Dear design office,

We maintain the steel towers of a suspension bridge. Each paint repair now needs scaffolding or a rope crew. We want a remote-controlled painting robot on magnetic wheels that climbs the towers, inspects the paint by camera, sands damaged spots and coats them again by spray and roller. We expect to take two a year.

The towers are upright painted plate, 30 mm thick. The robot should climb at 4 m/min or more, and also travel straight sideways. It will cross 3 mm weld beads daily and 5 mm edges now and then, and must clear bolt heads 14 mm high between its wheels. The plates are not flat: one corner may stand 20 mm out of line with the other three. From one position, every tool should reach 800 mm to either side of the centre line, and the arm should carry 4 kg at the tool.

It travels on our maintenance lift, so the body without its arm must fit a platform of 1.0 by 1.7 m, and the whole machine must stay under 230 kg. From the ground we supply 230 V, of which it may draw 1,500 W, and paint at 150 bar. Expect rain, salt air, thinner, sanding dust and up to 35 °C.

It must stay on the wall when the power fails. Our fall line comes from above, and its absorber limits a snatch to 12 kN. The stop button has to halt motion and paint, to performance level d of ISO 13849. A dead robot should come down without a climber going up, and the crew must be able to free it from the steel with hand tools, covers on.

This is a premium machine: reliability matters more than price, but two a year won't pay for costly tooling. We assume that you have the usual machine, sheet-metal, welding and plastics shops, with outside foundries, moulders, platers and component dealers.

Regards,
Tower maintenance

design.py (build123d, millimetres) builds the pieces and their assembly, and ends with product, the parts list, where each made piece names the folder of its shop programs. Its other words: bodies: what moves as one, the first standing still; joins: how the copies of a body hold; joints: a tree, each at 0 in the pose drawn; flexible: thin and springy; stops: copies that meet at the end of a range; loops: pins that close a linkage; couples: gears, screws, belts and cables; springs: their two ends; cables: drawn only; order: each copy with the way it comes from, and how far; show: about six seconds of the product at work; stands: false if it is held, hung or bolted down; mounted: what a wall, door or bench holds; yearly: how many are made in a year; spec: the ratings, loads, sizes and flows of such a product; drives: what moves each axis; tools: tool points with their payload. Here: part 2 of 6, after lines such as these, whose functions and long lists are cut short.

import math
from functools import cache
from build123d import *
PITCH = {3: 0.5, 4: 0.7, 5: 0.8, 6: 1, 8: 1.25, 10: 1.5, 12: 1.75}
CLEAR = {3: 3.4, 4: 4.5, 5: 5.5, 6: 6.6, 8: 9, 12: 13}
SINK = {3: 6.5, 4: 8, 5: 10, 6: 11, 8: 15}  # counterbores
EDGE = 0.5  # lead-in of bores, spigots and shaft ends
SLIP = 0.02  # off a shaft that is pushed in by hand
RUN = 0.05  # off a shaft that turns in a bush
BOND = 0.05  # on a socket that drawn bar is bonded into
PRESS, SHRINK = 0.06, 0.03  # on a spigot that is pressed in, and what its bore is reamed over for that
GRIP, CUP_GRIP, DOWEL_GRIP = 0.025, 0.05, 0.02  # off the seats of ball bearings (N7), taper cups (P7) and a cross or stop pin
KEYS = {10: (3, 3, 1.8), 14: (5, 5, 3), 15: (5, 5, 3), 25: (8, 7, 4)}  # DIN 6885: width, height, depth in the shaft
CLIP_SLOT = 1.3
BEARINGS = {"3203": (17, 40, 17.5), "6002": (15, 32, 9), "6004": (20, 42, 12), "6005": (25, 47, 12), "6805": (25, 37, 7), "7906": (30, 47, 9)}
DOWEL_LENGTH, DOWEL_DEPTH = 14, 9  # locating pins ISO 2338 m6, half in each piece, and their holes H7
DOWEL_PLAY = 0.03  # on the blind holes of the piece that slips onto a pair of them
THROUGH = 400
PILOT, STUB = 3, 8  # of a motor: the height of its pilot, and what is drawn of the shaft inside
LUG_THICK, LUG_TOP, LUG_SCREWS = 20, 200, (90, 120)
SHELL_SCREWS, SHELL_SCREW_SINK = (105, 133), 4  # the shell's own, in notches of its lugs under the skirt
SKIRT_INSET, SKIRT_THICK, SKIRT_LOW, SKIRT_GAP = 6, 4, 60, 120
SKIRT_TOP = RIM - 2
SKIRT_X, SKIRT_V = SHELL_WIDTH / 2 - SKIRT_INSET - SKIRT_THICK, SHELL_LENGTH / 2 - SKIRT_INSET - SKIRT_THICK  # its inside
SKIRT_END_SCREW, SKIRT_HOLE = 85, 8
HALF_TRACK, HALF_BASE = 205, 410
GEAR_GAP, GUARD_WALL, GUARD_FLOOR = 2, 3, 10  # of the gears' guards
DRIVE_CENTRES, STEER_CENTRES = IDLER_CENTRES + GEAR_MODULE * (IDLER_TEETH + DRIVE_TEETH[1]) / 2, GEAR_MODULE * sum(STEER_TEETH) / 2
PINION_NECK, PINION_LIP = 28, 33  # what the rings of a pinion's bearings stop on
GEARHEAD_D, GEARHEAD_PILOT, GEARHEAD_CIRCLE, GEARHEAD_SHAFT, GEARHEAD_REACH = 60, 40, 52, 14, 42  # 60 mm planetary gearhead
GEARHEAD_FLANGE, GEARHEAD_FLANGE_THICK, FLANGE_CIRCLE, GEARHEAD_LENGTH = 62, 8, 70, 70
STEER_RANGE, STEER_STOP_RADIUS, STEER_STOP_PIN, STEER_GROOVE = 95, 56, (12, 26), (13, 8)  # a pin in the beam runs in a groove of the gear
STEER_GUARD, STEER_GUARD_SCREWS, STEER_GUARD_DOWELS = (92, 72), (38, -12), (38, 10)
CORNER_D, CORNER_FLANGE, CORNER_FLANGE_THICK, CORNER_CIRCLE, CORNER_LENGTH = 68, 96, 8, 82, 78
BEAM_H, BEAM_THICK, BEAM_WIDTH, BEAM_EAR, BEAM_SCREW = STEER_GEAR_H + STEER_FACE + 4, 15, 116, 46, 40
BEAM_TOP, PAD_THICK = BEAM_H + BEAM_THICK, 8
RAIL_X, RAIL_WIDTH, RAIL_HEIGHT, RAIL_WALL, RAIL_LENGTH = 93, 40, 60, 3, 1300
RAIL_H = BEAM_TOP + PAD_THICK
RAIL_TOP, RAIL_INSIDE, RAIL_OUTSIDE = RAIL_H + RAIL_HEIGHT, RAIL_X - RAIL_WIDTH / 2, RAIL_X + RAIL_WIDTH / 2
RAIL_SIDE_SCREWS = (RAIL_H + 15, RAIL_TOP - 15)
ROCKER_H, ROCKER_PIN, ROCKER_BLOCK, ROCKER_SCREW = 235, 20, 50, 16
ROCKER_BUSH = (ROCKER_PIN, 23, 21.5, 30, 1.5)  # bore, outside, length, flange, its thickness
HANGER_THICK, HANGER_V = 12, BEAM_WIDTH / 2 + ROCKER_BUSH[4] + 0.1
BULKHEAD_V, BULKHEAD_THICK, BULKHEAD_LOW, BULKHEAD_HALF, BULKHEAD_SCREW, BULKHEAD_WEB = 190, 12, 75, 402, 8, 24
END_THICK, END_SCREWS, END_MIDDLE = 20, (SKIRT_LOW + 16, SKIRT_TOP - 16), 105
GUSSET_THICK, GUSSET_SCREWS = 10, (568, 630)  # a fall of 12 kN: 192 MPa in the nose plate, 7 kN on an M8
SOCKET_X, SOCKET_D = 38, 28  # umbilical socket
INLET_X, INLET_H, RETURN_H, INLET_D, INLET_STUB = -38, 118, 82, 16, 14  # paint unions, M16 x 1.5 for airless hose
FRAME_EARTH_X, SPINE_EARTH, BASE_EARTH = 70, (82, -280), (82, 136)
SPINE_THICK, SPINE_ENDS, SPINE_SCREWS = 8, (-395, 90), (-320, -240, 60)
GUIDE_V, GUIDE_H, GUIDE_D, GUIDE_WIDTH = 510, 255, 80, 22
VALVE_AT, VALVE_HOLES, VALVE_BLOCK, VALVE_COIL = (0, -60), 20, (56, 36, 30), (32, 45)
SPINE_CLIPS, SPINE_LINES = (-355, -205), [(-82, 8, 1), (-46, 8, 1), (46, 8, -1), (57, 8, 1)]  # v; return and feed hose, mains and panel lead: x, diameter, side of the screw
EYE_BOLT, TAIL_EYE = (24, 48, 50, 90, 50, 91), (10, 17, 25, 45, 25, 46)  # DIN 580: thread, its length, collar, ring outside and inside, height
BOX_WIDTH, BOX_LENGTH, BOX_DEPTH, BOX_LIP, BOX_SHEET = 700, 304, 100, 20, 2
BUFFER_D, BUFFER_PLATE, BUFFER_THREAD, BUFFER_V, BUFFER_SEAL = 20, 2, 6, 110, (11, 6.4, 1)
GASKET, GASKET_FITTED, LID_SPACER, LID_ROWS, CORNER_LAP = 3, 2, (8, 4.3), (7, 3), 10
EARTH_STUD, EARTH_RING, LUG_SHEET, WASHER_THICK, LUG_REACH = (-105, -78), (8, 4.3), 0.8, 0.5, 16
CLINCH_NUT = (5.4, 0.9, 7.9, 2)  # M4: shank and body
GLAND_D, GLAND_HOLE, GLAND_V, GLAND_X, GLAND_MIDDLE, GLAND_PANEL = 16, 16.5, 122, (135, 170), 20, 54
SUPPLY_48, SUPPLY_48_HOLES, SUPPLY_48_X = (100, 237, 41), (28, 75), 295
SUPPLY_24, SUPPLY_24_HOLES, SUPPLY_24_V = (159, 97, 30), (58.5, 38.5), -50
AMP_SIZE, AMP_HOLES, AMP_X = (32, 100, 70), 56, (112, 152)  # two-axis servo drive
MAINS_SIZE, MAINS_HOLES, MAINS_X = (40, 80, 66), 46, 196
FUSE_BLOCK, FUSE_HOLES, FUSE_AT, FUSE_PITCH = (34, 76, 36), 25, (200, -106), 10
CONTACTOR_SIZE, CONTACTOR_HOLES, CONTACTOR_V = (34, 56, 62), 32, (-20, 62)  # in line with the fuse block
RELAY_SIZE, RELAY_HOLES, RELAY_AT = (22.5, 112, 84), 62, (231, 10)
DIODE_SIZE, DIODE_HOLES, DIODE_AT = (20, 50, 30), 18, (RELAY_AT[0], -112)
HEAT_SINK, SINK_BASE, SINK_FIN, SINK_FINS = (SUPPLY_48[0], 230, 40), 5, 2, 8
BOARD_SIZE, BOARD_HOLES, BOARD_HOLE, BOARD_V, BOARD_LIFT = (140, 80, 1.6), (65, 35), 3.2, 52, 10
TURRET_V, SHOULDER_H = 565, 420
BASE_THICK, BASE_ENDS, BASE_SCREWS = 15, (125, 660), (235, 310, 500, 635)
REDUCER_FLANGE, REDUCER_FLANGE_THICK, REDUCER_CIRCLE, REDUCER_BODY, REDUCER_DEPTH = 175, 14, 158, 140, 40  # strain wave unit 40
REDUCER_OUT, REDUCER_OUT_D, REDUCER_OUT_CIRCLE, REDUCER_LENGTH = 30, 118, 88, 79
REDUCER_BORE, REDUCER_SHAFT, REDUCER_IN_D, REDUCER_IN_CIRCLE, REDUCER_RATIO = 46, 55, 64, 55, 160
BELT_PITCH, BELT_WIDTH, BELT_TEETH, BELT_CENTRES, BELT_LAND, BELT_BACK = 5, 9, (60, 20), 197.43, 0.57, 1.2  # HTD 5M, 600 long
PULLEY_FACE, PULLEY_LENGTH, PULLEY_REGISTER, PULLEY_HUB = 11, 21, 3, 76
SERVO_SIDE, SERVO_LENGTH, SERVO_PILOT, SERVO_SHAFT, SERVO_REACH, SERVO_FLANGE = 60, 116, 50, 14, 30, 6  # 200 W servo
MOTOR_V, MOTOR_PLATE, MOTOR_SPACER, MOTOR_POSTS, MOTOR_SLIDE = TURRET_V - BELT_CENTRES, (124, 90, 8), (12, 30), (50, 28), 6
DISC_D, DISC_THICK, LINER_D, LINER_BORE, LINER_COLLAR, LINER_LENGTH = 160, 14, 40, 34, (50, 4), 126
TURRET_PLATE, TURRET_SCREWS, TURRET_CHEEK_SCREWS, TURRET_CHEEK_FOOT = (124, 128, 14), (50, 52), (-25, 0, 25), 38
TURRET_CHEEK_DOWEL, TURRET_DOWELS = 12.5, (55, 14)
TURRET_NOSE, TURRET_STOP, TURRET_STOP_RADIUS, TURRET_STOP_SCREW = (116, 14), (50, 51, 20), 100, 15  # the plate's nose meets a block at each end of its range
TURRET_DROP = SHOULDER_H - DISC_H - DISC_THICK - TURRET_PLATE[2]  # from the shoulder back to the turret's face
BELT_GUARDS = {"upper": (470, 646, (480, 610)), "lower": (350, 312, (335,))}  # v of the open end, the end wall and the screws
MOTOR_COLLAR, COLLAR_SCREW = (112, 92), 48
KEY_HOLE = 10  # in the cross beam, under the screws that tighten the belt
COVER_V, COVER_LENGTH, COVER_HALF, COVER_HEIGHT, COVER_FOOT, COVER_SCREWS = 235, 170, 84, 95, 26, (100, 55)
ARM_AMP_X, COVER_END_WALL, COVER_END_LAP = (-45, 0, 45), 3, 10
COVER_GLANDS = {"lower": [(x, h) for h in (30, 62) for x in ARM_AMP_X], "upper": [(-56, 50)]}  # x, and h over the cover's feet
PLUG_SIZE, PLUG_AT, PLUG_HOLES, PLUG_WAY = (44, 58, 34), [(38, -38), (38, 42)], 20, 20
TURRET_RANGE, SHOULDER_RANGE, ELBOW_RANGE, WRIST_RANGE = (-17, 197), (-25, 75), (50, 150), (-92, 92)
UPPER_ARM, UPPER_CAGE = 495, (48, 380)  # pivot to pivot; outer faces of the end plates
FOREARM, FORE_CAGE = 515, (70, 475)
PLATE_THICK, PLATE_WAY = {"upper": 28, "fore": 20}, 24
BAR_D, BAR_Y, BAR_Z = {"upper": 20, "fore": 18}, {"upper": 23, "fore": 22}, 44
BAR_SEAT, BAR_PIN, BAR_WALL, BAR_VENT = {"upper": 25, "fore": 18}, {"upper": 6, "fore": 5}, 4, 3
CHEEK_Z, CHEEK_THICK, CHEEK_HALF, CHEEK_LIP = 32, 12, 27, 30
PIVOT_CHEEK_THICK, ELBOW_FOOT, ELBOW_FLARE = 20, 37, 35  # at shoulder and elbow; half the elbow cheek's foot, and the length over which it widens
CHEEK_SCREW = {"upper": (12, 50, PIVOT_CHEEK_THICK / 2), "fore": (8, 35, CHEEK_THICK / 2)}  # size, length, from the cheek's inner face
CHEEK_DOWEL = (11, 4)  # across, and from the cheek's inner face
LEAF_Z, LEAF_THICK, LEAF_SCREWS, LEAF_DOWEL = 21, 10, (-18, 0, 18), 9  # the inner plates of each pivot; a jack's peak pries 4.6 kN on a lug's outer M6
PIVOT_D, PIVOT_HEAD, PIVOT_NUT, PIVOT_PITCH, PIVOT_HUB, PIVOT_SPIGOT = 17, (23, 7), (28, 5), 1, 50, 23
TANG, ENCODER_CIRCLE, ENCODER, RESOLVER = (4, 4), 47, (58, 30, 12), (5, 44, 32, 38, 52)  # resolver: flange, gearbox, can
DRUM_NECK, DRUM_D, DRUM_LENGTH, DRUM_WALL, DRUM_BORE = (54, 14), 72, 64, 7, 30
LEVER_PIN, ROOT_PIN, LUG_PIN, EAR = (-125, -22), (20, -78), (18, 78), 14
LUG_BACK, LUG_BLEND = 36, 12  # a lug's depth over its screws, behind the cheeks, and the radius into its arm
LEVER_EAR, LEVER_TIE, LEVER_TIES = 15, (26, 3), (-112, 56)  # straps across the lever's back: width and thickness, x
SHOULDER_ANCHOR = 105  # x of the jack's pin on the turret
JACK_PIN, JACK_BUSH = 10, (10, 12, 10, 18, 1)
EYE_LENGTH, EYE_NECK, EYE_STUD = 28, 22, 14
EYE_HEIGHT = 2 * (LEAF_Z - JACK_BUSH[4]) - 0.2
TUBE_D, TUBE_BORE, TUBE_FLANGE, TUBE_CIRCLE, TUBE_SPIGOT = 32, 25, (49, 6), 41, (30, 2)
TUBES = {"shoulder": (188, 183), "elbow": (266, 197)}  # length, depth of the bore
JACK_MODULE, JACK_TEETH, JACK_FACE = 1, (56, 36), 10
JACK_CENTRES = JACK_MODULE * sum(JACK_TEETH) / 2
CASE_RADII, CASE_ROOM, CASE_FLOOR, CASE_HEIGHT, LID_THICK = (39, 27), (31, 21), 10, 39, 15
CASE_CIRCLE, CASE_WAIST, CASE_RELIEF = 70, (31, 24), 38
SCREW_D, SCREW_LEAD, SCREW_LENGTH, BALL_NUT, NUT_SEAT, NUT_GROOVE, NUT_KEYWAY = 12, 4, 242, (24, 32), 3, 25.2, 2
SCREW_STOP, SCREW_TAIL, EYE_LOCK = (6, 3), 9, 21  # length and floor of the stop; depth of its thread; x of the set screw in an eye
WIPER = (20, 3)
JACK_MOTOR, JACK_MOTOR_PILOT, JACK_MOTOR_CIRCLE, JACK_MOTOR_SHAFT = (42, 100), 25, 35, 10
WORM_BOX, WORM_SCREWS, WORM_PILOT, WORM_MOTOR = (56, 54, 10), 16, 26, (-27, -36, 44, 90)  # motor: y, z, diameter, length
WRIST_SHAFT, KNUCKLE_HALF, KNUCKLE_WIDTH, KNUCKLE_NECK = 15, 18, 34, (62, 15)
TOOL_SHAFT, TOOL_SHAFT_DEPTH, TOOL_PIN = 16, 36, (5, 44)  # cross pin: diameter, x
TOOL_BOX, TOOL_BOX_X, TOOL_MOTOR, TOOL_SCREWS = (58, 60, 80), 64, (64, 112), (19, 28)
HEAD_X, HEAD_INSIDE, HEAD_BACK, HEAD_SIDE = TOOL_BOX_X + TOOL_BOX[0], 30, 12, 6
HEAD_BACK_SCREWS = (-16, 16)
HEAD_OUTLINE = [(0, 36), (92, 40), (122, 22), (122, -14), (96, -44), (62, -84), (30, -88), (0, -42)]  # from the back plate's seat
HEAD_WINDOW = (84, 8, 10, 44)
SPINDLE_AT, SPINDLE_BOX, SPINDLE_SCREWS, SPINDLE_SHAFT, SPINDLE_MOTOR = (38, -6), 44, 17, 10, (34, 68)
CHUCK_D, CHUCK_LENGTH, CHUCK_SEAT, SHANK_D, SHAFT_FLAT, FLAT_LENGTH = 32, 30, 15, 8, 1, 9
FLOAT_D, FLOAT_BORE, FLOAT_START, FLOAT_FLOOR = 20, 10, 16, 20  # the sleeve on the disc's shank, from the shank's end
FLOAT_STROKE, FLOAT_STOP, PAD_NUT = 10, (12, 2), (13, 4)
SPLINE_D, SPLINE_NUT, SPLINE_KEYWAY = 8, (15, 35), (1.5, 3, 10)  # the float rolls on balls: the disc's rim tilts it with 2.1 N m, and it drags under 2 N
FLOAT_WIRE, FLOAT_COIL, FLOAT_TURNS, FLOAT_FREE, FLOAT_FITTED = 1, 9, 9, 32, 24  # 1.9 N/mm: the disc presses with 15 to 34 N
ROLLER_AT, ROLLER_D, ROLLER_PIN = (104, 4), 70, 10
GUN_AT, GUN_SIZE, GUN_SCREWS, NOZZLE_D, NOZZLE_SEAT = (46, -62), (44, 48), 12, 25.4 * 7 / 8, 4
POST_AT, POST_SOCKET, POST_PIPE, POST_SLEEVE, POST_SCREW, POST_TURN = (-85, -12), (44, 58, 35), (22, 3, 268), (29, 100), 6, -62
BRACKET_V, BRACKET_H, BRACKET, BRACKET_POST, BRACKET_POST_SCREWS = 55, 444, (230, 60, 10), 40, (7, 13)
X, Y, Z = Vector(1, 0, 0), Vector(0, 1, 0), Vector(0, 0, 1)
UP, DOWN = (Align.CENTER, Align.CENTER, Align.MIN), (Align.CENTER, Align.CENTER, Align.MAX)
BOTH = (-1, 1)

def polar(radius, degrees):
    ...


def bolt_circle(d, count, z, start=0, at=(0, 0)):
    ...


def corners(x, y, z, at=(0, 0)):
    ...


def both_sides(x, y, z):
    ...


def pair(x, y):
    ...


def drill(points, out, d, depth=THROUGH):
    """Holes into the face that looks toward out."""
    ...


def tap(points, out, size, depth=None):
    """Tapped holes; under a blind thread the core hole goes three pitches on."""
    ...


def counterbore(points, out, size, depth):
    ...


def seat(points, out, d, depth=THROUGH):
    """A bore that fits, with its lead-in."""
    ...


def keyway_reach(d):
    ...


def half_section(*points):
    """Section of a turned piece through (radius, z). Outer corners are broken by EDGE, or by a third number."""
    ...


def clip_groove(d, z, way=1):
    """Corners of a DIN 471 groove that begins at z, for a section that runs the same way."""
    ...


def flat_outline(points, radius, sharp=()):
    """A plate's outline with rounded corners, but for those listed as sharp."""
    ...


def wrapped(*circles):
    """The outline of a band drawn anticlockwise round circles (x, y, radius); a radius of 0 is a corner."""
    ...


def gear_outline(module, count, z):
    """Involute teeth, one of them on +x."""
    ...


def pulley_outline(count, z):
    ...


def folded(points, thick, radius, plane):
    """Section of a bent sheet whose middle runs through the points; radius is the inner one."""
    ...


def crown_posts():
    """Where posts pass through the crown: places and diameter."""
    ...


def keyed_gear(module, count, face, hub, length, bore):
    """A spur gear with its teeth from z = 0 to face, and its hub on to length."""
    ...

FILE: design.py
# ---- Frame
@cache
def make_cross_beam():
    end, half, ear = HALF_TRACK + BEAM_WIDTH / 2, BEAM_WIDTH / 2, -STEER_CENTRES - BEAM_EAR
    right = [(HALF_TRACK - BEAM_EAR - 30, -half), (HALF_TRACK - BEAM_EAR, ear), (HALF_TRACK + BEAM_EAR, ear), (end, -half / 2), (end, half)]
    with BuildPart() as beam:
        extrude(flat_outline(right + [(-x, y) for x, y in reversed(right)], 20), BEAM_THICK, dir=Z)
        for x in (-HALF_TRACK, HALF_TRACK):
            seat([(x, 0, BEAM_THICK)], Z, CORNER_D)
            seat([(x, -STEER_CENTRES, BEAM_THICK)], Z, GEARHEAD_PILOT, PILOT)
            seat([(x, -STEER_CENTRES, BEAM_THICK - PILOT)], Z, BEARINGS["6805"][1] - GRIP, BEAM_THICK - PILOT - GEAR_GAP)
            drill([(x, -STEER_CENTRES, BEAM_THICK)], Z, PINION_LIP)
            seat([(x, -STEER_STOP_RADIUS, BEAM_THICK)], Z, STEER_STOP_PIN[0] - DOWEL_GRIP)
            seat([point + (x, -STEER_CENTRES) for point in both_sides(*STEER_GUARD_DOWELS, 0)], -Z, 4 + DOWEL_PLAY, DOWEL_DEPTH)
            tap(bolt_circle(CORNER_CIRCLE, 4, BEAM_THICK, 45, (x, 0)), Z, 6)
            tap(bolt_circle(FLANGE_CIRCLE, 4, BEAM_THICK, 45, (x, -STEER_CENTRES)), Z, 5)
            tap([point + (x, -STEER_CENTRES) for point in both_sides(*STEER_GUARD_SCREWS, BEAM_THICK)], Z, 6)
        drill([(side * MOTOR_POSTS[0], MOTOR_V + MOTOR_POSTS[1] - HALF_BASE, BEAM_THICK) for side in BOTH], Z, KEY_HOLE)
        tap(corners(RAIL_X, BEAM_SCREW, BEAM_THICK), Z, 8)
        drill(corners(ROCKER_SCREW, BEAM_SCREW, BEAM_THICK), Z, CLEAR[8])
    return beam.part


@cache
def make_beam_pad():
    with BuildPart() as pad:
        with BuildSketch():
            RectangleRounded(RAIL_WIDTH, BEAM_WIDTH, 4)
        extrude(amount=PAD_THICK)
        drill([(0, side * BEAM_SCREW, PAD_THICK) for side in BOTH], Z, CLEAR[8])
    return pad.part


def rail_screws():
    """Screws that bear inside the right rail: the wall's outward way, size, and places (x from its middle, v, h over its underside)."""
    side = [h - RAIL_H for h in RAIL_SIDE_SCREWS]
    return {
        "beam": (-Z, 8, [(0, HALF_BASE + s * BEAM_SCREW, 0) for s in BOTH]),
        "bulkhead": (-Z, 6, corners(BULKHEAD_SCREW, BULKHEAD_V, 0)),
        "buffer": (-Z, 6, [(0, s * BUFFER_V, 0) for s in BOTH]),
        "base": (Z, 8, [(0, v, RAIL_HEIGHT) for v in BASE_SCREWS]),
        "spine": (Z, 6, [(0, v, RAIL_HEIGHT) for v in SPINE_SCREWS]),
        "hanger": (-X, 6, [(-RAIL_WIDTH / 2, -HALF_BASE + s * (HANGER_V + HANGER_THICK / 2), h) for s in BOTH for h in side]),
        "gusset": (X, 8, [(RAIL_WIDTH / 2, s * v, h) for s in BOTH for v in GUSSET_SCREWS for h in side]),
        "guide": (X, 8, [(RAIL_WIDTH / 2, GUIDE_V, GUIDE_H - RAIL_H)]),
    }


@cache
def make_right_rail():
    with BuildPart() as rail:
        with BuildSketch(Plane.XZ):
            with Locations((0, RAIL_HEIGHT / 2)):
                Rectangle(RAIL_WIDTH, RAIL_HEIGHT)
                Rectangle(RAIL_WIDTH - 2 * RAIL_WALL, RAIL_HEIGHT - 2 * RAIL_WALL, mode=Mode.SUBTRACT)
        extrude(amount=RAIL_LENGTH / 2, both=True)
        for out, size, points in rail_screws().values():
            across = RAIL_HEIGHT if out.Z else RAIL_WIDTH
            drill(points, out, CLEAR[size], RAIL_WALL)
            drill([Vector(p) - out * across for p in points], -out, SINK[size] + 1, RAIL_WALL)  # the head and the key pass the far wall
        drill([(0, v, 0) for *_, screws in BELT_GUARDS.values() for v in screws], -Z, 3, RAIL_WALL)  # M3, for the belt's guards
    return rail.part


@cache
def make_left_rail():
    with BuildPart() as rail:
        add(mirror(make_right_rail(), Plane.YZ, mode=Mode.PRIVATE))
    return rail.part


@cache
def make_rocker_block():
    axis = ROCKER_H - BEAM_TOP
    with BuildPart() as block:
        Box(ROCKER_BLOCK, BEAM_WIDTH, ROCKER_BLOCK, align=UP)
        for side in BOTH:
            seat([(0, side * BEAM_WIDTH / 2, axis)], Y * side, ROCKER_BUSH[1])
        tap(corners(ROCKER_SCREW, BEAM_SCREW, 0), -Z, 8, 17)
    return block.part


@cache
def make_rocker_hanger():
    with BuildPart() as hanger:
        with Locations((0, RAIL_H + RAIL_HEIGHT / 2 - ROCKER_H)):
            Box(2 * RAIL_INSIDE, RAIL_HEIGHT, HANGER_THICK, align=UP)
        seat([(0, 0, HANGER_THICK)], Z, ROCKER_PIN)
        for side in BOTH:
            tap([(side * RAIL_INSIDE, h - ROCKER_H, HANGER_THICK / 2) for h in RAIL_SIDE_SCREWS], X * side, 6, 15)
    return hanger.part


def headed_pin(d, grip):
    """A pin with its head on z = 0 and a circlip's groove where the grip ends."""
    shank, head, end = (d - RUN) / 2, 0.8 * d, -grip - CLIP_SLOT
    with BuildPart() as pin:
        revolve(half_section((0, 3), (head, 3), (head, 0), (shank, 0), (shank, -grip, 0), *clip_groove(d, -grip, -1), (shank, end, 0), (shank, end - 2), (0, end - 2)))
    return pin.part


@cache
def make_rocker_pin():
    return headed_pin(ROCKER_PIN, 2 * (HANGER_V + HANGER_THICK))


@cache
def make_bulkhead():
    high, bays = RAIL_H - BULKHEAD_LOW, 4
    bay = (2 * BULKHEAD_HALF - 2 * BULKHEAD_WEB) / bays
    with BuildPart() as bulkhead:
        with BuildSketch():
            with Locations((0, BULKHEAD_LOW + high / 2)):
                RectangleRounded(2 * BULKHEAD_HALF, high, 3)
                with GridLocations(bay, 0, bays, 1):
                    RectangleRounded(bay - BULKHEAD_WEB, high - 2 * BULKHEAD_WEB, 20, mode=Mode.SUBTRACT)
        extrude(amount=BULKHEAD_THICK)
        for side in BOTH:
            tap([(side * RAIL_X + s * BULKHEAD_SCREW, RAIL_H, BULKHEAD_THICK / 2) for s in BOTH], Y, 6, 15)
            tap([(side * BULKHEAD_HALF, h, BULKHEAD_THICK / 2) for h in LUG_SCREWS + SHELL_SCREWS], X * side, 6, 15)
    return bulkhead.part


@cache
def make_gusset():
    points = [(GUSSET_SCREWS[0] - 15, RAIL_TOP), (GUSSET_SCREWS[0] - 15, RAIL_H), (SKIRT_V - 30, SKIRT_LOW), (SKIRT_V, SKIRT_LOW), (SKIRT_V, SKIRT_TOP), (RAIL_LENGTH / 2 - 12, RAIL_TOP)]
    with BuildPart() as gusset:
        extrude(flat_outline(points, 4), GUSSET_THICK, dir=Z)
        tap([(v, h, GUSSET_THICK) for v in GUSSET_SCREWS for h in RAIL_SIDE_SCREWS], Z, 8)
        drill([(SKIRT_V - END_THICK / 2, h, GUSSET_THICK) for h in END_SCREWS], Z, CLEAR[8])
    return gusset.part


def end_plate():
    with BuildPart() as plate:
        with Locations((0, (SKIRT_LOW + SKIRT_TOP) / 2)):
            Box(2 * RAIL_OUTSIDE, SKIRT_TOP - SKIRT_LOW, END_THICK, align=UP)
        for side in BOTH:
            tap([(side * RAIL_OUTSIDE, h, END_THICK / 2) for h in END_SCREWS], X * side, 8, 17)
            tap([(side * SKIRT_END_SCREW, h, END_THICK) for h in LUG_SCREWS], Z, 6)
    return plate.part


@cache
def make_nose_plate():
    with BuildPart() as plate:
        add(end_plate())
        drill([(0, END_MIDDLE, END_THICK)], Z, EYE_BOLT[0] + 1)
    return plate.part


@cache
def make_tail_plate():
    with BuildPart() as plate:
        add(end_plate())
        drill([(SOCKET_X, END_MIDDLE, END_THICK)], Z, SOCKET_D + 0.5)
        drill([(INLET_X, h, END_THICK) for h in (INLET_H, RETURN_H)], Z, INLET_D + 0.5)
        tap([(0, END_MIDDLE, END_THICK)], Z, TAIL_EYE[0])  # umbilical and hoses hang from this eye by their cable grips
        tap([(FRAME_EARTH_X, END_MIDDLE, 0)], -Z, 4, 10)
    return plate.part


def clip_screws(x, d, side):
    return [Vector(x + side * (6 + d / 2), v, SPINE_THICK) for v in SPINE_CLIPS]


@cache
def make_spine_plate():
    (low, high), (stays, _) = SPINE_ENDS, crown_posts()[1]
    with BuildPart() as plate:
        with BuildSketch():
            with Locations((0, (low + high) / 2)):
                RectangleRounded(2 * RAIL_OUTSIDE, high - low, 10)
            with Locations((0, -130), (0, -280)):
                RectangleRounded(2 * RAIL_INSIDE, 64, 15, mode=Mode.SUBTRACT)
        extrude(amount=SPINE_THICK)
        tap([(side * RAIL_X, v, SPINE_THICK) for side in BOTH for v in SPINE_SCREWS], Z, 6)
        tap([point for line in SPINE_LINES for point in clip_screws(*line)] + [(*SPINE_EARTH, SPINE_THICK)], Z, 4)
        drill(stays, -Z, CLEAR[5])
        drill(corners(*BRACKET_POST_SCREWS, 0, (0, BRACKET_V)), -Z, CLEAR[4])
        drill([(VALVE_AT[0] + side * VALVE_HOLES, VALVE_AT[1], 0) for side in BOTH], -Z, CLEAR[5])
    return plate.part


@cache
def make_cable_guide():
    rim, root = GUIDE_D / 2, GUIDE_D / 2 - 6
    with BuildPart() as guide:
        revolve(half_section((0, 0), (rim, 0), (rim, 4, 0), (root, 4), (root, GUIDE_WIDTH - 4), (rim, GUIDE_WIDTH - 4, 0), (rim, GUIDE_WIDTH), (0, GUIDE_WIDTH)))
        tap([(0, 0, 0)], -Z, 8)
    return guide.part


# ---- Control box
def tray_line(width):
    """The middle of the sheet across the tray, from lip to lip."""
    wall, low, high = width / 2 - BOX_SHEET / 2, BOX_SHEET / 2, BOX_DEPTH - BOX_SHEET / 2
    return [(-width / 2 - BOX_LIP, high), (-wall, high), (-wall, low), (wall, low), (wall, high), (width / 2 + BOX_LIP, high)]


TRAY_WALLS = [size / 2 - 2 * BOX_SHEET - 1 for size in (BOX_WIDTH, BOX_LENGTH)]  # half lengths: walls stop short of the corners
LID_X, LID_V = ([(2 * k / (count - 1) - 1) * (half - 15) for k in range(count)] for count, half in zip(LID_ROWS, TRAY_WALLS))
LID_SCREWS = [Vector(x, side * (BOX_LENGTH / 2 + 12), BOX_DEPTH) for x in LID_X for side in BOTH] + [Vector(side * (BOX_WIDTH / 2 + 12), v, BOX_DEPTH) for v in LID_V for side in BOTH]
GLANDS = [p for x in GLAND_X for p in corners(x, GLAND_V, 0)] + corners(GLAND_MIDDLE, GLAND_V, 0) + both_sides(GLAND_PANEL, GLAND_V, 0) + [Vector(-GLAND_PANEL, -GLAND_V)]
BOARD_SCREWS = [Vector(x * BOARD_HOLES[0], side * BOARD_HOLES[1]) for x in (-1, 0, 1) for side in BOTH]
BOX_FIXINGS = {
    "buffer": (6, corners(RAIL_X, BUFFER_V, 0)),
    "48 V": (4, [p for side in BOTH for p in corners(*SUPPLY_48_HOLES, 0, (side * SUPPLY_48_X, 0))]),
    "24 V": (3, corners(*SUPPLY_24_HOLES, 0, (0, SUPPLY_24_V))),
    "drives": (4, [p for x in AMP_X for p in corners(x, AMP_HOLES, 0)]),
    "mains": (4, [point - X * MAINS_X for point in pair(0, MAINS_HOLES)]),
    "contactors": (4, [point + (FUSE_AT[0], v) for v in CONTACTOR_V for point in pair(0, CONTACTOR_HOLES)]),
    "relay": (4, [point + RELAY_AT for point in pair(0, RELAY_HOLES)]),
    "diode": (4, [point + DIODE_AT for point in pair(0, DIODE_HOLES)]),
    "fuses": (4, [point + FUSE_AT for point in pair(0, FUSE_HOLES)]),
    "earth": (4, [Vector(EARTH_STUD)]),
    "board": (3, [point + Y * BOARD_V for point in BOARD_SCREWS]),
}


def heat_sink_outline():
    """The corners of its section, with the base on y = 0."""
    wide, _, high = HEAT_SINK
    pitch = (wide - SINK_FIN) / (SINK_FINS - 1)
    fins = [(wide / 2 - k * pitch - x, y) for k in range(SINK_FINS) for x, y in ((0, SINK_BASE), (0, high), (SINK_FIN, high), (SINK_FIN, SINK_BASE))]
    return [(-wide / 2, 0), (wide / 2, 0), *fins[1:-1]]


@cache
def make_heat_sink():  # a length of stock profile, bedded in thermal paste; its fins run up the wall
    with BuildPart() as sink:
        with BuildSketch(Plane.XZ):
            Polygon(*heat_sink_outline(), align=None)
        extrude(amount=HEAT_SINK[1] / 2, both=True)
        drill(corners(*SUPPLY_48_HOLES, 0), -Z, CLEAR[4], SINK_BASE)
    return sink.part


@cache
def make_control_box():
    flat_x, flat_v = TRAY_WALLS
    with BuildPart() as tray:
        extrude(folded(tray_line(BOX_WIDTH), BOX_SHEET, BOX_SHEET, Plane.XZ), flat_v, both=True)
        extrude(folded(tray_line(BOX_LENGTH), BOX_SHEET, BOX_SHEET, Plane.YZ), flat_x, both=True)
        for size, points in BOX_FIXINGS.values():
            drill(points, -Z, CLEAR[size], BOX_SHEET)
        drill(GLANDS, -Z, GLAND_HOLE, BOX_SHEET)
        drill(LID_SCREWS, Z, CLINCH_NUT[0], BOX_SHEET)
    return tray.part


@cache
def make_box_corner():  # carries the tray's wall and lip round the corner, and is bonded in by its two laps
    section = [(max(0, x - TRAY_WALLS[0]), z) for x, z in tray_line(BOX_WIDTH)[2:]]
    lap = section[1][0] - BOX_SHEET
    with BuildPart() as corner:
        revolve(folded(section, BOX_SHEET, BOX_SHEET, Plane.XZ), Axis.Z, 90)
        extrude(folded([(-CORNER_LAP, lap), (lap, lap), (lap, -CORNER_LAP)], BOX_SHEET, BOX_SHEET / 2, Plane.XY.offset(2 * BOX_SHEET)), BOX_DEPTH - 4 * BOX_SHEET, dir=Z)
    return corner.part


def lip_outline(beyond):
    """Sizes and corner radius of a line on the lip, so far beyond the walls."""
    return BOX_WIDTH + 2 * beyond, BOX_LENGTH + 2 * beyond, BOX_WIDTH / 2 - TRAY_WALLS[0] + beyond


@cache
def make_box_lid():
    with BuildPart() as lid:
        with BuildSketch():
            RectangleRounded(*lip_outline(BOX_LIP))
        extrude(amount=BOX_SHEET)
        drill([*LID_SCREWS, (*EARTH_STUD, BOX_SHEET)], Z, CLEAR[4])
    return lid.part


@cache
def make_lid_gasket():  # closed-cell EPDM, drawn free; spacers under the screws let it be squeezed by a third
    with BuildPart() as gasket:
        with BuildSketch():
            RectangleRounded(*lip_outline(BOX_LIP))
            RectangleRounded(*lip_outline(BOX_SHEET), mode=Mode.SUBTRACT)
        extrude(amount=-GASKET)
        drill(LID_SCREWS, Z, LID_SPACER[0])
    return gasket.part


@cache
def make_controller_board():
    with BuildPart() as board:
        Box(*BOARD_SIZE, align=UP)
        drill(BOARD_SCREWS, -Z, BOARD_HOLE)
    return board.part


# ---- Arm base and turret
TURRET_STOPS = [Rot(0, 0, angle) * Pos(TURRET_STOP_RADIUS, side * (TURRET_NOSE[1] + TURRET_STOP[0] / 2)) for side, angle in zip(BOTH, TURRET_RANGE)]
TURRET_STOP_SCREWS = [(place * Pos(point)).position for place in TURRET_STOPS for point in pair(0, TURRET_STOP_SCREW)]


@cache
def make_turret_stop():
    with BuildPart() as block:
        Box(*TURRET_STOP, align=(Align.CENTER, Align.MIN, Align.CENTER))
        drill(pair(TURRET_STOP_SCREW, 0), -Y, CLEAR[8])
    return block.part


@cache
def make_base_plate():
    low, high = BASE_ENDS
    with BuildPart() as plate:
        with BuildSketch():
            with Locations((0, (low + high) / 2)):
                RectangleRounded(2 * RAIL_OUTSIDE, high - low, 12)
            with Locations((0, MOTOR_V)):
                RectangleRounded(SERVO_SIDE + 14, SERVO_SIDE + 24, 8, mode=Mode.SUBTRACT)
        extrude(amount=BASE_THICK)
        seat([(0, TURRET_V, BASE_THICK)], Z, REDUCER_BODY)
        tap(bolt_circle(REDUCER_CIRCLE, 12, BASE_THICK, 0, (0, TURRET_V)), Z, 6)
        tap([(side * RAIL_X, v, BASE_THICK) for side in BOTH for v in BASE_SCREWS] + [point + (0, TURRET_V, BASE_THICK) for point in TURRET_STOP_SCREWS], Z, 8)
        tap(corners(*MOTOR_POSTS, BASE_THICK, (0, MOTOR_V)), Z, 5)
        tap(corners(*COVER_SCREWS, BASE_THICK, (0, COVER_V)) + both_sides(COLLAR_SCREW, MOTOR_V, BASE_THICK) + [(*BASE_EARTH, BASE_THICK)], Z, 4)
        drill([(x, COVER_V + side * AMP_HOLES, BASE_THICK) for x in ARM_AMP_X for side in BOTH], Z, CLEAR[4])
    return plate.part


@cache
def make_motor_plate():
    with BuildPart() as plate:
        with BuildSketch():
            RectangleRounded(*MOTOR_PLATE[:2], 8)
            with Locations(*corners(*MOTOR_POSTS, 0)):  # the plate slides to tighten the belt
                SlotCenterToCenter(MOTOR_SLIDE, 6, rotation=90, mode=Mode.SUBTRACT)
        extrude(amount=MOTOR_PLATE[2])
        seat([(0, 0, MOTOR_PLATE[2])], Z, SERVO_PILOT)
        tap(bolt_circle(FLANGE_CIRCLE, 4, MOTOR_PLATE[2], 45), Z, 4)
    return plate.part


@cache
def make_motor_collar():  # closes the window through which the turret's motor is lifted out
    with BuildPart() as collar:
        with BuildSketch():
            RectangleRounded(*MOTOR_COLLAR, 6)
            RectangleRounded(SERVO_SIDE + 6, SERVO_SIDE + 6 + MOTOR_SLIDE, SERVO_SIDE / 2 - 4, mode=Mode.SUBTRACT)
        extrude(amount=BOX_SHEET)
        drill([(side * COLLAR_SCREW, 0, BOX_SHEET) for side in BOTH], Z, CLEAR[4])
    return collar.part


@cache
def make_motor_spacer():
    d, length = MOTOR_SPACER
    with BuildPart() as spacer:
        revolve(half_section((CLEAR[5] / 2, 0, 0), (d / 2, 0), (d / 2, length), (CLEAR[5] / 2, length, 0)))
    return spacer.part


@cache
def make_reducer_pulley():
    top = PULLEY_LENGTH + PULLEY_REGISTER
    with BuildPart() as pulley:
        extrude(pulley_outline(BELT_TEETH[0], 0), PULLEY_FACE)
        revolve(half_section((0, PULLEY_FACE), (PULLEY_HUB / 2, PULLEY_FACE, 0), (PULLEY_HUB / 2, top), (0, top)))
        seat([(0, 0, top)], Z, REDUCER_IN_D, PULLEY_REGISTER)
        drill([(0, 0, top)], Z, REDUCER_BORE)
        drill(bolt_circle(REDUCER_IN_CIRCLE, 6, 0), -Z, CLEAR[4])
    return pulley.part


def belt_guard_flat(end):
    """Middle line from the open end, length of the part that lies under the rails, and holes (x, y, d)."""
    start, wall, screws = BELT_GUARDS[end]
    length = abs(wall - start)
    holes = [(abs(v - start), side * RAIL_X, CLEAR[3]) for v in screws for side in BOTH] + [(TURRET_V - start, 0, LINER_D + 4)] * (start < TURRET_V < wall)
    return [(0, -BOX_SHEET / 2), (length, -BOX_SHEET / 2), (length, RAIL_HEIGHT - 2)], length - 4 * BOX_SHEET, holes


def belt_guard(end):  # closes the room between the rails
    line, wide, holes = belt_guard_flat(end)
    with BuildPart() as guard:
        extrude(folded(line, BOX_SHEET, BOX_SHEET, Plane.XZ), RAIL_INSIDE - 1, both=True)
        Box(wide, 2 * RAIL_OUTSIDE, BOX_SHEET, align=(Align.MIN, Align.CENTER, Align.MAX))
        for x, y, d in holes:
            drill([(x, y, 0)], Z, d)
    return guard.part


@cache
def make_upper_belt_guard():
    return belt_guard("upper")


@cache
def make_lower_belt_guard():
    return belt_guard("lower")


COVER_LINE = [(side * x, h) for side in BOTH for x, h in [(COVER_HALF, COVER_HEIGHT - BOX_SHEET / 2), (COVER_HALF, BOX_SHEET / 2), (COVER_HALF + COVER_FOOT, BOX_SHEET / 2)][::side]]
PLUG_SCREWS = [Vector(x, v + side * PLUG_HOLES, COVER_HEIGHT) for x, v in PLUG_AT for side in BOTH]


@cache
def make_drive_cover():
    with BuildPart() as cover:
        extrude(folded(COVER_LINE, BOX_SHEET, BOX_SHEET, Plane.XZ), COVER_LENGTH / 2, both=True)
        drill(corners(*COVER_SCREWS, BOX_SHEET), Z, CLEAR[5])
        drill(PLUG_SCREWS, Z, CLEAR[4])
        drill([(x, v, COVER_HEIGHT) for x, v in PLUG_AT], Z, PLUG_WAY)
    return cover.part


COVER_INSIDE = (2 * COVER_HALF - BOX_SHEET, COVER_HEIGHT - BOX_SHEET)


def cover_end(end, side):
    """Bonded into the cover with sealant. Its outer face is z = 0; side: where its +x points across the carriage."""
    wide, high = COVER_INSIDE
    with BuildPart() as wall:
        with BuildSketch():
            with Locations((0, high / 2)):
                Rectangle(wide, high)
        extrude(amount=-COVER_END_LAP)
        fillet(wall.edges().filter_by(Axis.Z).group_by(Axis.Y)[-1], BOX_SHEET)
        with Locations((0, high / 2, -COVER_END_WALL)):
            Box(wide - 2 * COVER_END_WALL, high - 2 * COVER_END_WALL, COVER_END_LAP, align=DOWN, mode=Mode.SUBTRACT)
        drill([(side * x, h, 0) for x, h in COVER_GLANDS[end]], Z, GLAND_HOLE)
    return wall.part


@cache
def make_lower_cover_end():
    return cover_end("lower", 1)


@cache
def make_upper_cover_end():
    return cover_end("upper", -1)

@cache
def make_cover_gasket():  # closed-cell EPDM under the cover's feet and ends, drawn free
    with BuildPart() as gasket:
        with BuildSketch():
            RectangleRounded(2 * (COVER_HALF + COVER_FOOT), COVER_LENGTH, 2)
            RectangleRounded(COVER_INSIDE[0], COVER_LENGTH - 2 * COVER_END_LAP, 2, mode=Mode.SUBTRACT)
        extrude(amount=-GASKET)
        drill(corners(*COVER_SCREWS, 0), Z, LID_SPACER[0])
    return gasket.part


@cache
def make_turret_disc():
    collar, thick = LINER_COLLAR
    with BuildPart() as disc:
        revolve(half_section(
            (REDUCER_SHAFT / 2 + 2, 0), (DISC_D / 2, 0), (DISC_D / 2, DISC_THICK), (collar / 2 + EDGE, DISC_THICK), (collar / 2 + EDGE, DISC_THICK - thick),
            (LINER_D / 2, DISC_THICK - thick), (LINER_D / 2, 2), (REDUCER_SHAFT / 2 + 2, 2)))
        counterbore(bolt_circle(REDUCER_OUT_CIRCLE, 12, DISC_THICK), Z, 6, 6.5)
        tap(corners(*TURRET_SCREWS, DISC_THICK), Z, 6)
        seat([point + Z * DISC_THICK for point in pair(*TURRET_DOWELS)], Z, 6, DOWEL_DEPTH)
    return disc.part


@cache
def make_cable_liner():  # keeps the cables off the spinning hollow shaft and centres the turret plate
    (collar, thick), outside = LINER_COLLAR, (LINER_D - 2 * RUN) / 2
    with BuildPart() as liner:
        revolve(half_section(
            (LINER_BORE / 2, -LINER_LENGTH, 1), (outside, -LINER_LENGTH), (outside, -thick), (collar / 2, -thick), (collar / 2, 0), (outside, 0),
            (outside, TURRET_PLATE[2]), (LINER_BORE / 2, TURRET_PLATE[2], 1)))
    return liner.part


def leaf_holes(ys, z, at=0):
    return [Vector(at + y, side * (LEAF_Z + LEAF_THICK / 2), z) for y in ys for side in BOTH]


TURRET_CHEEK_Z, TURRET_LUG_X = CHEEK_Z + PIVOT_CHEEK_THICK / 2, SHOULDER_ANCHOR - LUG_PIN[1]
TURRET_CHEEK_HOLES = [Vector(x, side * TURRET_CHEEK_Z, 0) for x in TURRET_CHEEK_SCREWS for side in BOTH]
TURRET_CHEEK_DOWELS = corners(TURRET_CHEEK_DOWEL, TURRET_CHEEK_Z, TURRET_PLATE[2])
TURRET_LUG_HOLES, TURRET_LUG_DOWELS = leaf_holes(LEAF_SCREWS, 0, TURRET_LUG_X), leaf_holes((-LEAF_DOWEL, LEAF_DOWEL), TURRET_PLATE[2], TURRET_LUG_X)


@cache
def make_turret_plate():
    (long, wide, thick), (reach, nose) = TURRET_PLATE, TURRET_NOSE
    half = [(-long / 2, -wide / 2), (long / 2, -wide / 2), (long / 2, -nose), (reach, -nose)]
    with BuildPart() as plate:
        extrude(flat_outline(half + [(x, -y) for x, y in reversed(half)], 10), thick, dir=Z)
        seat([(0, 0, 0)], -Z, LINER_D)
        drill(corners(*TURRET_SCREWS, 0), -Z, CLEAR[6])
        counterbore(TURRET_CHEEK_HOLES + TURRET_LUG_HOLES, -Z, 6, 6.5)
        seat(pair(*TURRET_DOWELS), -Z, 6 + DOWEL_PLAY, DOWEL_DEPTH)
        seat(TURRET_CHEEK_DOWELS, Z, 6, DOWEL_DEPTH)
        seat(TURRET_LUG_DOWELS, Z, 4, DOWEL_DEPTH)
    return plate.part


# ---- Links
def cheek_outline(length, foot=CHEEK_HALF):
    return wrapped((0, 0, CHEEK_HALF), (-length, foot, 0), (-length, -foot, 0))


def cheek(outline, length, bearing, lip, thick, dowel=(4, *CHEEK_DOWEL)):
    """An outer plate of a pivot, which lies at the origin. The bearing goes in from z = 0; the foot seats at x = -length."""
    (_, outside, width), (dowel_d, dowel_y, dowel_z) = BEARINGS[bearing], dowel
    with BuildPart() as plate:
        extrude(outline, thick, dir=Z)
        seat([(0, 0, 0)], -Z, outside - GRIP, width)
        drill([(0, 0, 0)], -Z, lip)
        seat([(-length, side * dowel_y, dowel_z) for side in BOTH], -X, dowel_d + DOWEL_PLAY, DOWEL_DEPTH)
    return plate.part


def cheek_thread(link, length):
    """In a cheek's foot, for the screw that comes through the link's end plate."""
    size, screw, z = CHEEK_SCREW[link]
    tap([(-length, 0, z)], -X, size, math.ceil(screw - PLATE_THICK[link] + 1.5 * PITCH[size]))


@cache
def make_turret_cheek():  # the turret's peak puts 7.4 kN on its double-row bearing, which bears 8.8 at rest
    with BuildPart() as plate:
        add(cheek(cheek_outline(TURRET_DROP, TURRET_CHEEK_FOOT), TURRET_DROP, "3203", CHEEK_LIP, PIVOT_CHEEK_THICK, (6, TURRET_CHEEK_DOWEL, PIVOT_CHEEK_THICK / 2)))
        tap([(-TURRET_DROP, y, PIVOT_CHEEK_THICK / 2) for y in TURRET_CHEEK_SCREWS], -X, 6, 14)
        tap(bolt_circle(ENCODER_CIRCLE, 3, PIVOT_CHEEK_THICK), Z, 3, 8)
    return plate.part


@cache
def make_elbow_cheek():  # the turret's peak puts 7.4 kN on its bearing, as at the shoulder, and 26 kN on its M12, which yields at 50
    length = UPPER_ARM - UPPER_CAGE[1]
    waist = ELBOW_FLARE - length
    with BuildPart() as plate:
        with BuildSketch(mode=Mode.PRIVATE) as outline:
            add(cheek_outline(length))
            Polygon((-length, -ELBOW_FOOT), (waist, -CHEEK_HALF), (waist, CHEEK_HALF), (-length, ELBOW_FOOT), align=None)
            fillet(outline.vertices().filter_by_position(Axis.X, waist - 1, waist + 1), ELBOW_FLARE)
        add(cheek(outline.sketch, length, "3203", CHEEK_LIP, PIVOT_CHEEK_THICK))
        cheek_thread("upper", length)
        tap(bolt_circle(ENCODER_CIRCLE, 3, PIVOT_CHEEK_THICK), Z, 3, 10)
    return plate.part


@cache
def make_wrist_cheek():
    length = FOREARM - FORE_CAGE[1]
    with BuildPart() as plate:
        add(cheek(cheek_outline(length), length, "6002", WORM_PILOT, CHEEK_THICK))
        cheek_thread("fore", length)
        tap(corners(WORM_SCREWS, WORM_SCREWS, CHEEK_THICK), Z, 4)
    return plate.part


def leaf(outline, foot, out, pin, thread=14):
    """An inner plate of a pivot: its foot at x = foot looks toward out, and it carries a jack's pin."""
    with BuildPart() as plate:
        extrude(outline, LEAF_THICK, dir=Z)
        seat([(*pin, LEAF_THICK)], Z, JACK_PIN)
        tap([(foot, y, LEAF_THICK / 2) for y in LEAF_SCREWS], out, 6, thread)
    return plate.part


@cache
def make_root_plate():
    foot = UPPER_CAGE[0]
    with BuildPart() as plate:
        add(leaf(wrapped((foot, -CHEEK_HALF, 0), (foot, CHEEK_HALF, 0), (0, 0, CHEEK_HALF), (*ROOT_PIN, EAR)), foot, X, ROOT_PIN))
        seat([(0, 0, LEAF_THICK)], Z, PIVOT_SPIGOT)
    return plate.part


LEVER_BACK = LEVER_PIN[1] - LEVER_EAR


@cache
def make_lever_plate():
    foot, (x, y) = FORE_CAGE[0], POST_AT
    with BuildPart() as plate:
        add(leaf(wrapped((foot, LEVER_BACK, 0), (foot, CHEEK_HALF, 0), (0, 0, CHEEK_HALF), (*LEVER_PIN, LEVER_EAR)), foot, X, LEVER_PIN, 17))
        seat([(0, 0, LEAF_THICK)], Z, PIVOT_SPIGOT)
        tap([(x + side * POST_SCREW, y, LEAF_THICK) for side in BOTH], Z, 4)
        tap([(tie_x, LEVER_BACK, LEAF_THICK / 2) for tie_x in LEVER_TIES], -Y, 4, 8)
    return plate.part


@cache
def make_lever_tie():
    wide, thick = LEVER_TIE
    with BuildPart() as strap:
        with BuildSketch():
            RectangleRounded(wide, 2 * (LEAF_Z + LEAF_THICK), 2)
        extrude(amount=thick)
        drill(leaf_holes([0], thick), Z, CLEAR[4])
    return strap.part


@cache
def make_jack_lug():
    with BuildPart() as lug:
        with BuildSketch(mode=Mode.PRIVATE) as outline:
            add(wrapped((0, -CHEEK_HALF, 0), (20, -CHEEK_HALF, 0), (*LUG_PIN, EAR), (0, CHEEK_HALF, 0)))
            Polygon((0, -CHEEK_HALF), (LUG_BACK, -CHEEK_HALF), (LUG_BACK, CHEEK_HALF), (LUG_PIN[0], 2 * CHEEK_HALF), align=None)
            fillet(outline.vertices().filter_by_position(Axis.Y, CHEEK_HALF + 1, 2 * CHEEK_HALF), LUG_BLEND)
        add(leaf(outline.sketch, 0, -X, LUG_PIN))
        seat([(0, side * LEAF_DOWEL, LEAF_THICK / 2) for side in BOTH], -X, 4 + DOWEL_PLAY, DOWEL_DEPTH)
    return lug.part


CHEEK_DOWELS, LEAF_DOWELS = corners(CHEEK_DOWEL[0], CHEEK_Z + CHEEK_DOWEL[1], 0), leaf_holes((-LEAF_DOWEL, LEAF_DOWEL), 0)


def cheek_holes(link):
    return [Vector(0, side * (CHEEK_Z + CHEEK_SCREW[link][2]), PLATE_THICK[link]) for side in BOTH]


def plate_half(link):
    return BAR_Y[link] + BAR_D[link] / 2 + BAR_WALL


def bar_pin_holes(link, side):
    """Their mouths in that edge of an end plate."""
    return [Vector(side * plate_half(link), end * BAR_Z, PLATE_THICK[link] - BAR_SEAT[link] / 2) for end in BOTH]


def bar_pin_size(link):
    return BAR_PIN[link], BAR_D[link] + 2 * BAR_WALL


def link_plate(link):
    """The end of a cage: the bars stand in the upper face, cheeks and leaves on the lower."""
    thick = PLATE_THICK[link]
    sockets = corners(BAR_Y[link], BAR_Z, thick)
    with BuildPart() as plate:
        with BuildSketch():
            RectangleRounded(2 * plate_half(link), 2 * (BAR_Z + BAR_WALL) + BAR_D[link], 4)
        extrude(amount=thick)
        seat(sockets, Z, BAR_D[link] + BOND, BAR_SEAT[link])
        drill(sockets, Z, BAR_VENT)
        drill(bar_pin_holes(link, 1), X, BAR_PIN[link])
        drill(cheek_holes(link), Z, CLEAR[CHEEK_SCREW[link][0]])
        drill(leaf_holes(LEAF_SCREWS, thick), Z, CLEAR[6])
        seat(CHEEK_DOWELS + LEAF_DOWELS * (link == "upper"), -Z, 4, DOWEL_DEPTH)
        drill([(0, 0, 0)], -Z, PLATE_WAY)
    return plate.part


@cache
def make_upper_link_plate():
    return link_plate("upper")


@cache
def make_link_plate():
    return link_plate("fore")


def link_bar(link, ends):
    radius, sunk = BAR_D[link] / 2, BAR_SEAT[link]
    length = ends[1] - ends[0] - 2 * (PLATE_THICK[link] - sunk)
    with BuildPart() as bar:
        revolve(half_section((0, 0), (radius, 0), (radius, length), (0, length)))
        drill([(radius, 0, z) for z in (sunk / 2, length - sunk / 2)], X, BAR_PIN[link] - DOWEL_GRIP)
    return bar.part


def tapped_bar(d, length, size, depth):
    with BuildPart() as bar:
        revolve(half_section((0, 0), (d / 2, 0), (d / 2, length), (0, length)))
        tap([(0, 0, 0)], -Z, size, depth)
        tap([(0, 0, length)], Z, size, depth)
    return bar.part


@cache
def make_upper_arm_bar():
    return link_bar("upper", UPPER_CAGE)


@cache
def make_forearm_bar():
    return link_bar("fore", FORE_CAGE)


@cache
def make_pivot_hub():  # it slips between the dowelled cheeks' bearings, whose end play takes up what the nut draws in
    end = CHEEK_Z - SLIP
    half = [((PIVOT_D + SHRINK) / 2, end), ((PIVOT_SPIGOT + PRESS) / 2, end), ((PIVOT_SPIGOT + PRESS) / 2, LEAF_Z), (PIVOT_HUB / 2, LEAF_Z)]
    with BuildPart() as hub:
        revolve(half_section(*half, *[(r, -z) for r, z in reversed(half)]))
    return hub.part


PIVOT_GRIP = CHEEK_Z + BEARINGS["3203"][2]  # from the middle to the bearings' outer faces


@cache
def make_pivot_pin():
    grip = PIVOT_GRIP
    shank, (head, high), tip = (PIVOT_D - SLIP / 2) / 2, PIVOT_HEAD, -grip - PIVOT_NUT[1] - 2
    with BuildPart() as pin:
        revolve(half_section(
            (0, grip + high), (head / 2, grip + high), (head / 2, grip), (shank, grip), (shank, 3 - grip, 0), (shank - 0.8, 3 - grip),
            (shank - 0.8, 1 - grip), (shank, 1 - grip, 0), (shank, tip, 0.7), (0, tip)))  # M17 x 1 for a KM3 nut
        with Locations((0, 0, grip + high)):  # slot for the encoder's tang
            Box(2 * head, TANG[0], TANG[1], align=DOWN, mode=Mode.SUBTRACT)
    return pin.part


@cache
def make_encoder_drum():
    neck, rise = DRUM_NECK
    with BuildPart() as drum:
        revolve(half_section(
            (DRUM_BORE / 2, 0), (neck / 2, 0), (neck / 2, rise), (DRUM_D / 2, rise, 2), (DRUM_D / 2, DRUM_LENGTH), (DRUM_D / 2 - DRUM_WALL, DRUM_LENGTH),
            (DRUM_D / 2 - DRUM_WALL, rise + 5), (DRUM_BORE / 2, rise + 5)))
        drill(bolt_circle(ENCODER_CIRCLE, 3, 0), -Z, CLEAR[3])
        tap(bolt_circle(DRUM_D - DRUM_WALL, 3, DRUM_LENGTH, 60), Z, 3, 8)
    return drum.part


# ---- Screw jacks
@cache
def make_jack_pin():
    return headed_pin(JACK_PIN, 2 * (LEAF_Z + LEAF_THICK))


@cache
def make_jack_eye():
    with BuildPart() as eye:
        extrude(wrapped((0, 0, EAR), (EYE_LENGTH, -EYE_NECK / 2, 0), (EYE_LENGTH, EYE_NECK / 2, 0)), EYE_HEIGHT / 2, both=True)
        for side in BOTH:
            seat([(0, 0, side * EYE_HEIGHT / 2)], Z * side, JACK_BUSH[1])
        tap([(EYE_LENGTH, 0, 0)], X, 10, EYE_STUD + 2)
        drill([(EYE_LENGTH, 0, 0)], X, 8.5, EYE_LENGTH)
        drill([(EYE_LOCK, 0, EYE_HEIGHT / 2)], Z, 5, EYE_HEIGHT / 2)  # M5, for a set screw that locks the stud
    return eye.part


def jack_tube(joint):
    (length, depth), (flange, thick), (spigot, high) = TUBES[joint], TUBE_FLANGE, TUBE_SPIGOT
    with BuildPart() as tube:
        revolve(half_section(
            (0, -EYE_STUD), (5, -EYE_STUD, 1), (5, -3, 0), (3.9, -3), (3.9, 0), (TUBE_D / 2, 0, 2), (TUBE_D / 2, length - thick), (flange / 2, length - thick), (flange / 2, length),  # M10 stud
            ((spigot - RUN) / 2, length), ((spigot - RUN) / 2, length + high), (TUBE_BORE / 2, length + high, 0), (TUBE_BORE / 2, length - depth), (0, length - depth)))
        drill(bolt_circle(TUBE_CIRCLE, 4, length, 45), Z, CLEAR[4], thick)
    return tube.part


@cache
def make_shoulder_jack_tube():
    return jack_tube("shoulder")


@cache
def make_elbow_jack_tube():
    return jack_tube("elbow")


@cache
def make_screw_stop():  # guides the screw's tail in the tube, and meets the nut gear before the screw can leave its nut
    (length, floor), outside = SCREW_STOP, TUBE_BORE / 2 - 0.15
    with BuildPart() as stop:
        revolve(half_section((CLEAR[5] / 2, 0, 0), (outside, 0), (outside, -length), (SINK[5] / 2 + EDGE, -length), (SINK[5] / 2 + EDGE, -floor), (CLEAR[5] / 2, -floor, 0)))
    return stop.part


def case_outline():
    return wrapped((0, 0, CASE_RADII[0]), (JACK_CENTRES, 0, CASE_RADII[1]))


def case_screws(z):
    return [Vector(*polar(CASE_CIRCLE / 2, a), z) for a in (110, 180, 250)] + [Vector(CASE_WAIST[0], side * CASE_WAIST[1], z) for side in BOTH]


def case_dowels(z):
    return [Vector(*polar(CASE_CIRCLE / 2, a), z) for a in (75, 285)]


GEAR_ROOM = CASE_FLOOR + BEARINGS["7906"][2]  # where the gears' room begins


@cache
def make_jack_case():
    _, outside, width = BEARINGS["7906"]
    with BuildPart() as case:
        extrude(case_outline(), CASE_HEIGHT, dir=Z)
        drill([(0, 0, CASE_HEIGHT)], Z, 2 * CASE_ROOM[0], CASE_HEIGHT - GEAR_ROOM)
        drill([(JACK_CENTRES, 0, CASE_HEIGHT)], Z, 2 * CASE_ROOM[1], CASE_HEIGHT - GEAR_ROOM)
        seat([(0, 0, GEAR_ROOM)], Z, outside - GRIP, width)
        drill([(0, 0, CASE_FLOOR)], Z, CASE_RELIEF - 2, 1)
        seat([(0, 0, 0)], -Z, TUBE_SPIGOT[0])
        seat([(JACK_CENTRES, 0, 0)], -Z, JACK_MOTOR_PILOT, 3)
        drill([(JACK_CENTRES, 0, 0)], -Z, 15)
        counterbore(bolt_circle(JACK_MOTOR_CIRCLE, 4, GEAR_ROOM, 45, (JACK_CENTRES, 0)), Z, 3, 5)
        drill(bolt_circle(TUBE_CIRCLE, 4, 0, 45), -Z, 4, CASE_FLOOR)  # M4, open to the bearing's seat
        tap(case_screws(CASE_HEIGHT), Z, 4, 11)
        seat(case_dowels(CASE_HEIGHT), Z, 4, 8)
    return case.part


@cache
def make_jack_lid():
    _, outside, width = BEARINGS["7906"]
    with BuildPart() as lid:
        extrude(case_outline(), LID_THICK, dir=Z)
        seat([(0, 0, 0)], -Z, outside - GRIP, width)
        drill([(0, 0, 0)], -Z, CASE_RELIEF, width + 1)
        drill([(0, 0, 0)], -Z, SCREW_D + 2)
        seat([(0, 0, LID_THICK)], Z, WIPER[0] - GRIP, WIPER[1])
        drill(case_screws(0), -Z, CLEAR[4])
        seat(case_dowels(0), -Z, 4 + DOWEL_PLAY, DOWEL_DEPTH)
    return lid.part


NUT_GEAR_TEETH = CASE_HEIGHT - 2 - JACK_FACE  # where the teeth begin, over the case's foot
NUT_GEAR_BOSS = 36


@cache
def make_nut_gear():
    (journal, _, width), (bore, length), boss = BEARINGS["7906"], BALL_NUT, NUT_GEAR_BOSS / 2
    floor, top = CASE_FLOOR + NUT_SEAT, CASE_HEIGHT + width
    with BuildPart() as gear:
        extrude(gear_outline(JACK_MODULE, JACK_TEETH[0], NUT_GEAR_TEETH), JACK_FACE)
        revolve(half_section((0, CASE_FLOOR), (journal / 2, CASE_FLOOR), (journal / 2, GEAR_ROOM), (boss, GEAR_ROOM), (boss, CASE_HEIGHT), (journal / 2, CASE_HEIGHT), (journal / 2, top), (0, top)))
        seat([(0, 0, top)], Z, bore, top - floor)
        drill([(0, 0, top)], Z, SCREW_D + 4)
        drill([(0, 0, floor + length)], -Z, NUT_GROOVE, CLIP_SLOT)  # DIN 472 24 x 1.2
        drill([(boss, 0, (GEAR_ROOM + NUT_GEAR_TEETH) / 2)], X, 4, boss)  # M4, for a set screw in the nut's keyway
    return gear.part


@cache
def make_jack_pinion():
    return keyed_gear(JACK_MODULE, JACK_TEETH[1], JACK_FACE + 2, 0, JACK_FACE + 2, JACK_MOTOR_SHAFT)


# ---- Wrist and head
@cache
def make_knuckle():
    (reach, neck), half, high = KNUCKLE_NECK, KNUCKLE_HALF, CHEEK_Z - 1
    points = [(-half, -high), (half, -high), (half, -neck), (reach, -neck), (reach, neck), (half, neck), (half, high), (-half, high)]
    with BuildPart() as knuckle:
        extrude(Plane.XZ * flat_outline(points, 7, sharp=(0, 1, 3, 4, 6, 7)), KNUCKLE_WIDTH / 2, both=True)
        seat([(0, 0, -high)], -Z, WRIST_SHAFT)
        Box(keyway_reach(WRIST_SHAFT), KEYS[WRIST_SHAFT][0], THROUGH, align=(Align.MAX, Align.CENTER, Align.CENTER), mode=Mode.SUBTRACT)
        seat([(reach, 0, 0)], X, TOOL_SHAFT, TOOL_SHAFT_DEPTH)
        drill([(TOOL_PIN[1], KNUCKLE_WIDTH / 2, 0)], Y, TOOL_PIN[0] - DOWEL_GRIP)
        drill([(-half, 0, 0)], -X, 6, half)  # M6, for a set screw on the key
    return knuckle.part


@cache
def make_head_back():
    with BuildPart() as plate:
        Box(2 * HEAD_INSIDE, TOOL_BOX[2] - 8, HEAD_BACK, align=UP)
        counterbore(corners(*TOOL_SCREWS, HEAD_BACK), Z, 5, 6)
        for side in BOTH:
            tap([(side * HEAD_INSIDE, z, HEAD_BACK / 2) for z in HEAD_BACK_SCREWS], X * side, 4, 12)
    return plate.part


HEAD_SIDE_SCREWS = [Vector(HEAD_BACK / 2, z) for z in HEAD_BACK_SCREWS] + corners(SPINDLE_SCREWS, SPINDLE_SCREWS, 0, SPINDLE_AT)[::3] + [Vector(GUN_AT[0] + side * GUN_SCREWS, GUN_AT[1]) for side in BOTH]


@cache
def make_head_side():
    x, z, wide, high = HEAD_WINDOW
    with BuildPart() as plate:
        with BuildSketch():
            add(flat_outline(HEAD_OUTLINE, 5))
            with Locations((x, z)):
                RectangleRounded(wide, high, 4, mode=Mode.SUBTRACT)
        extrude(amount=HEAD_SIDE, dir=Z)
        drill([(*SPINDLE_AT, 0)], -Z, SPINDLE_SHAFT + 6)
        seat([(*ROLLER_AT, HEAD_SIDE)], Z, ROLLER_PIN)
        drill(HEAD_SIDE_SCREWS, -Z, CLEAR[4])
    return plate.part


@cache
def make_roller_pin():
    return headed_pin(ROLLER_PIN, 2 * (HEAD_INSIDE + HEAD_SIDE))


CHUCK_SCREWS = (CHUCK_SEAT / 2, (CHUCK_SEAT + CHUCK_LENGTH) / 2)


@cache
def make_chuck():
    with BuildPart() as chuck:
        revolve(half_section((SPINDLE_SHAFT / 2, 0), (CHUCK_D / 2, 0), (CHUCK_D / 2, CHUCK_LENGTH, 2), (SHANK_D / 2, CHUCK_LENGTH), (SHANK_D / 2, CHUCK_SEAT, 0), (SPINDLE_SHAFT / 2, CHUCK_SEAT)))
        drill([(CHUCK_D / 2, 0, z) for z in CHUCK_SCREWS], X, 5, CHUCK_D / 2)  # M5, for set screws on the flats
    return chuck.part


SPLINE_START = FLOAT_FLOOR + FLOAT_FITTED + FLOAT_STOP[1]
SPLINE_LOCK, FLOAT_END = SPLINE_START + SPLINE_NUT[1] / 2, SPLINE_START + SPLINE_NUT[1]
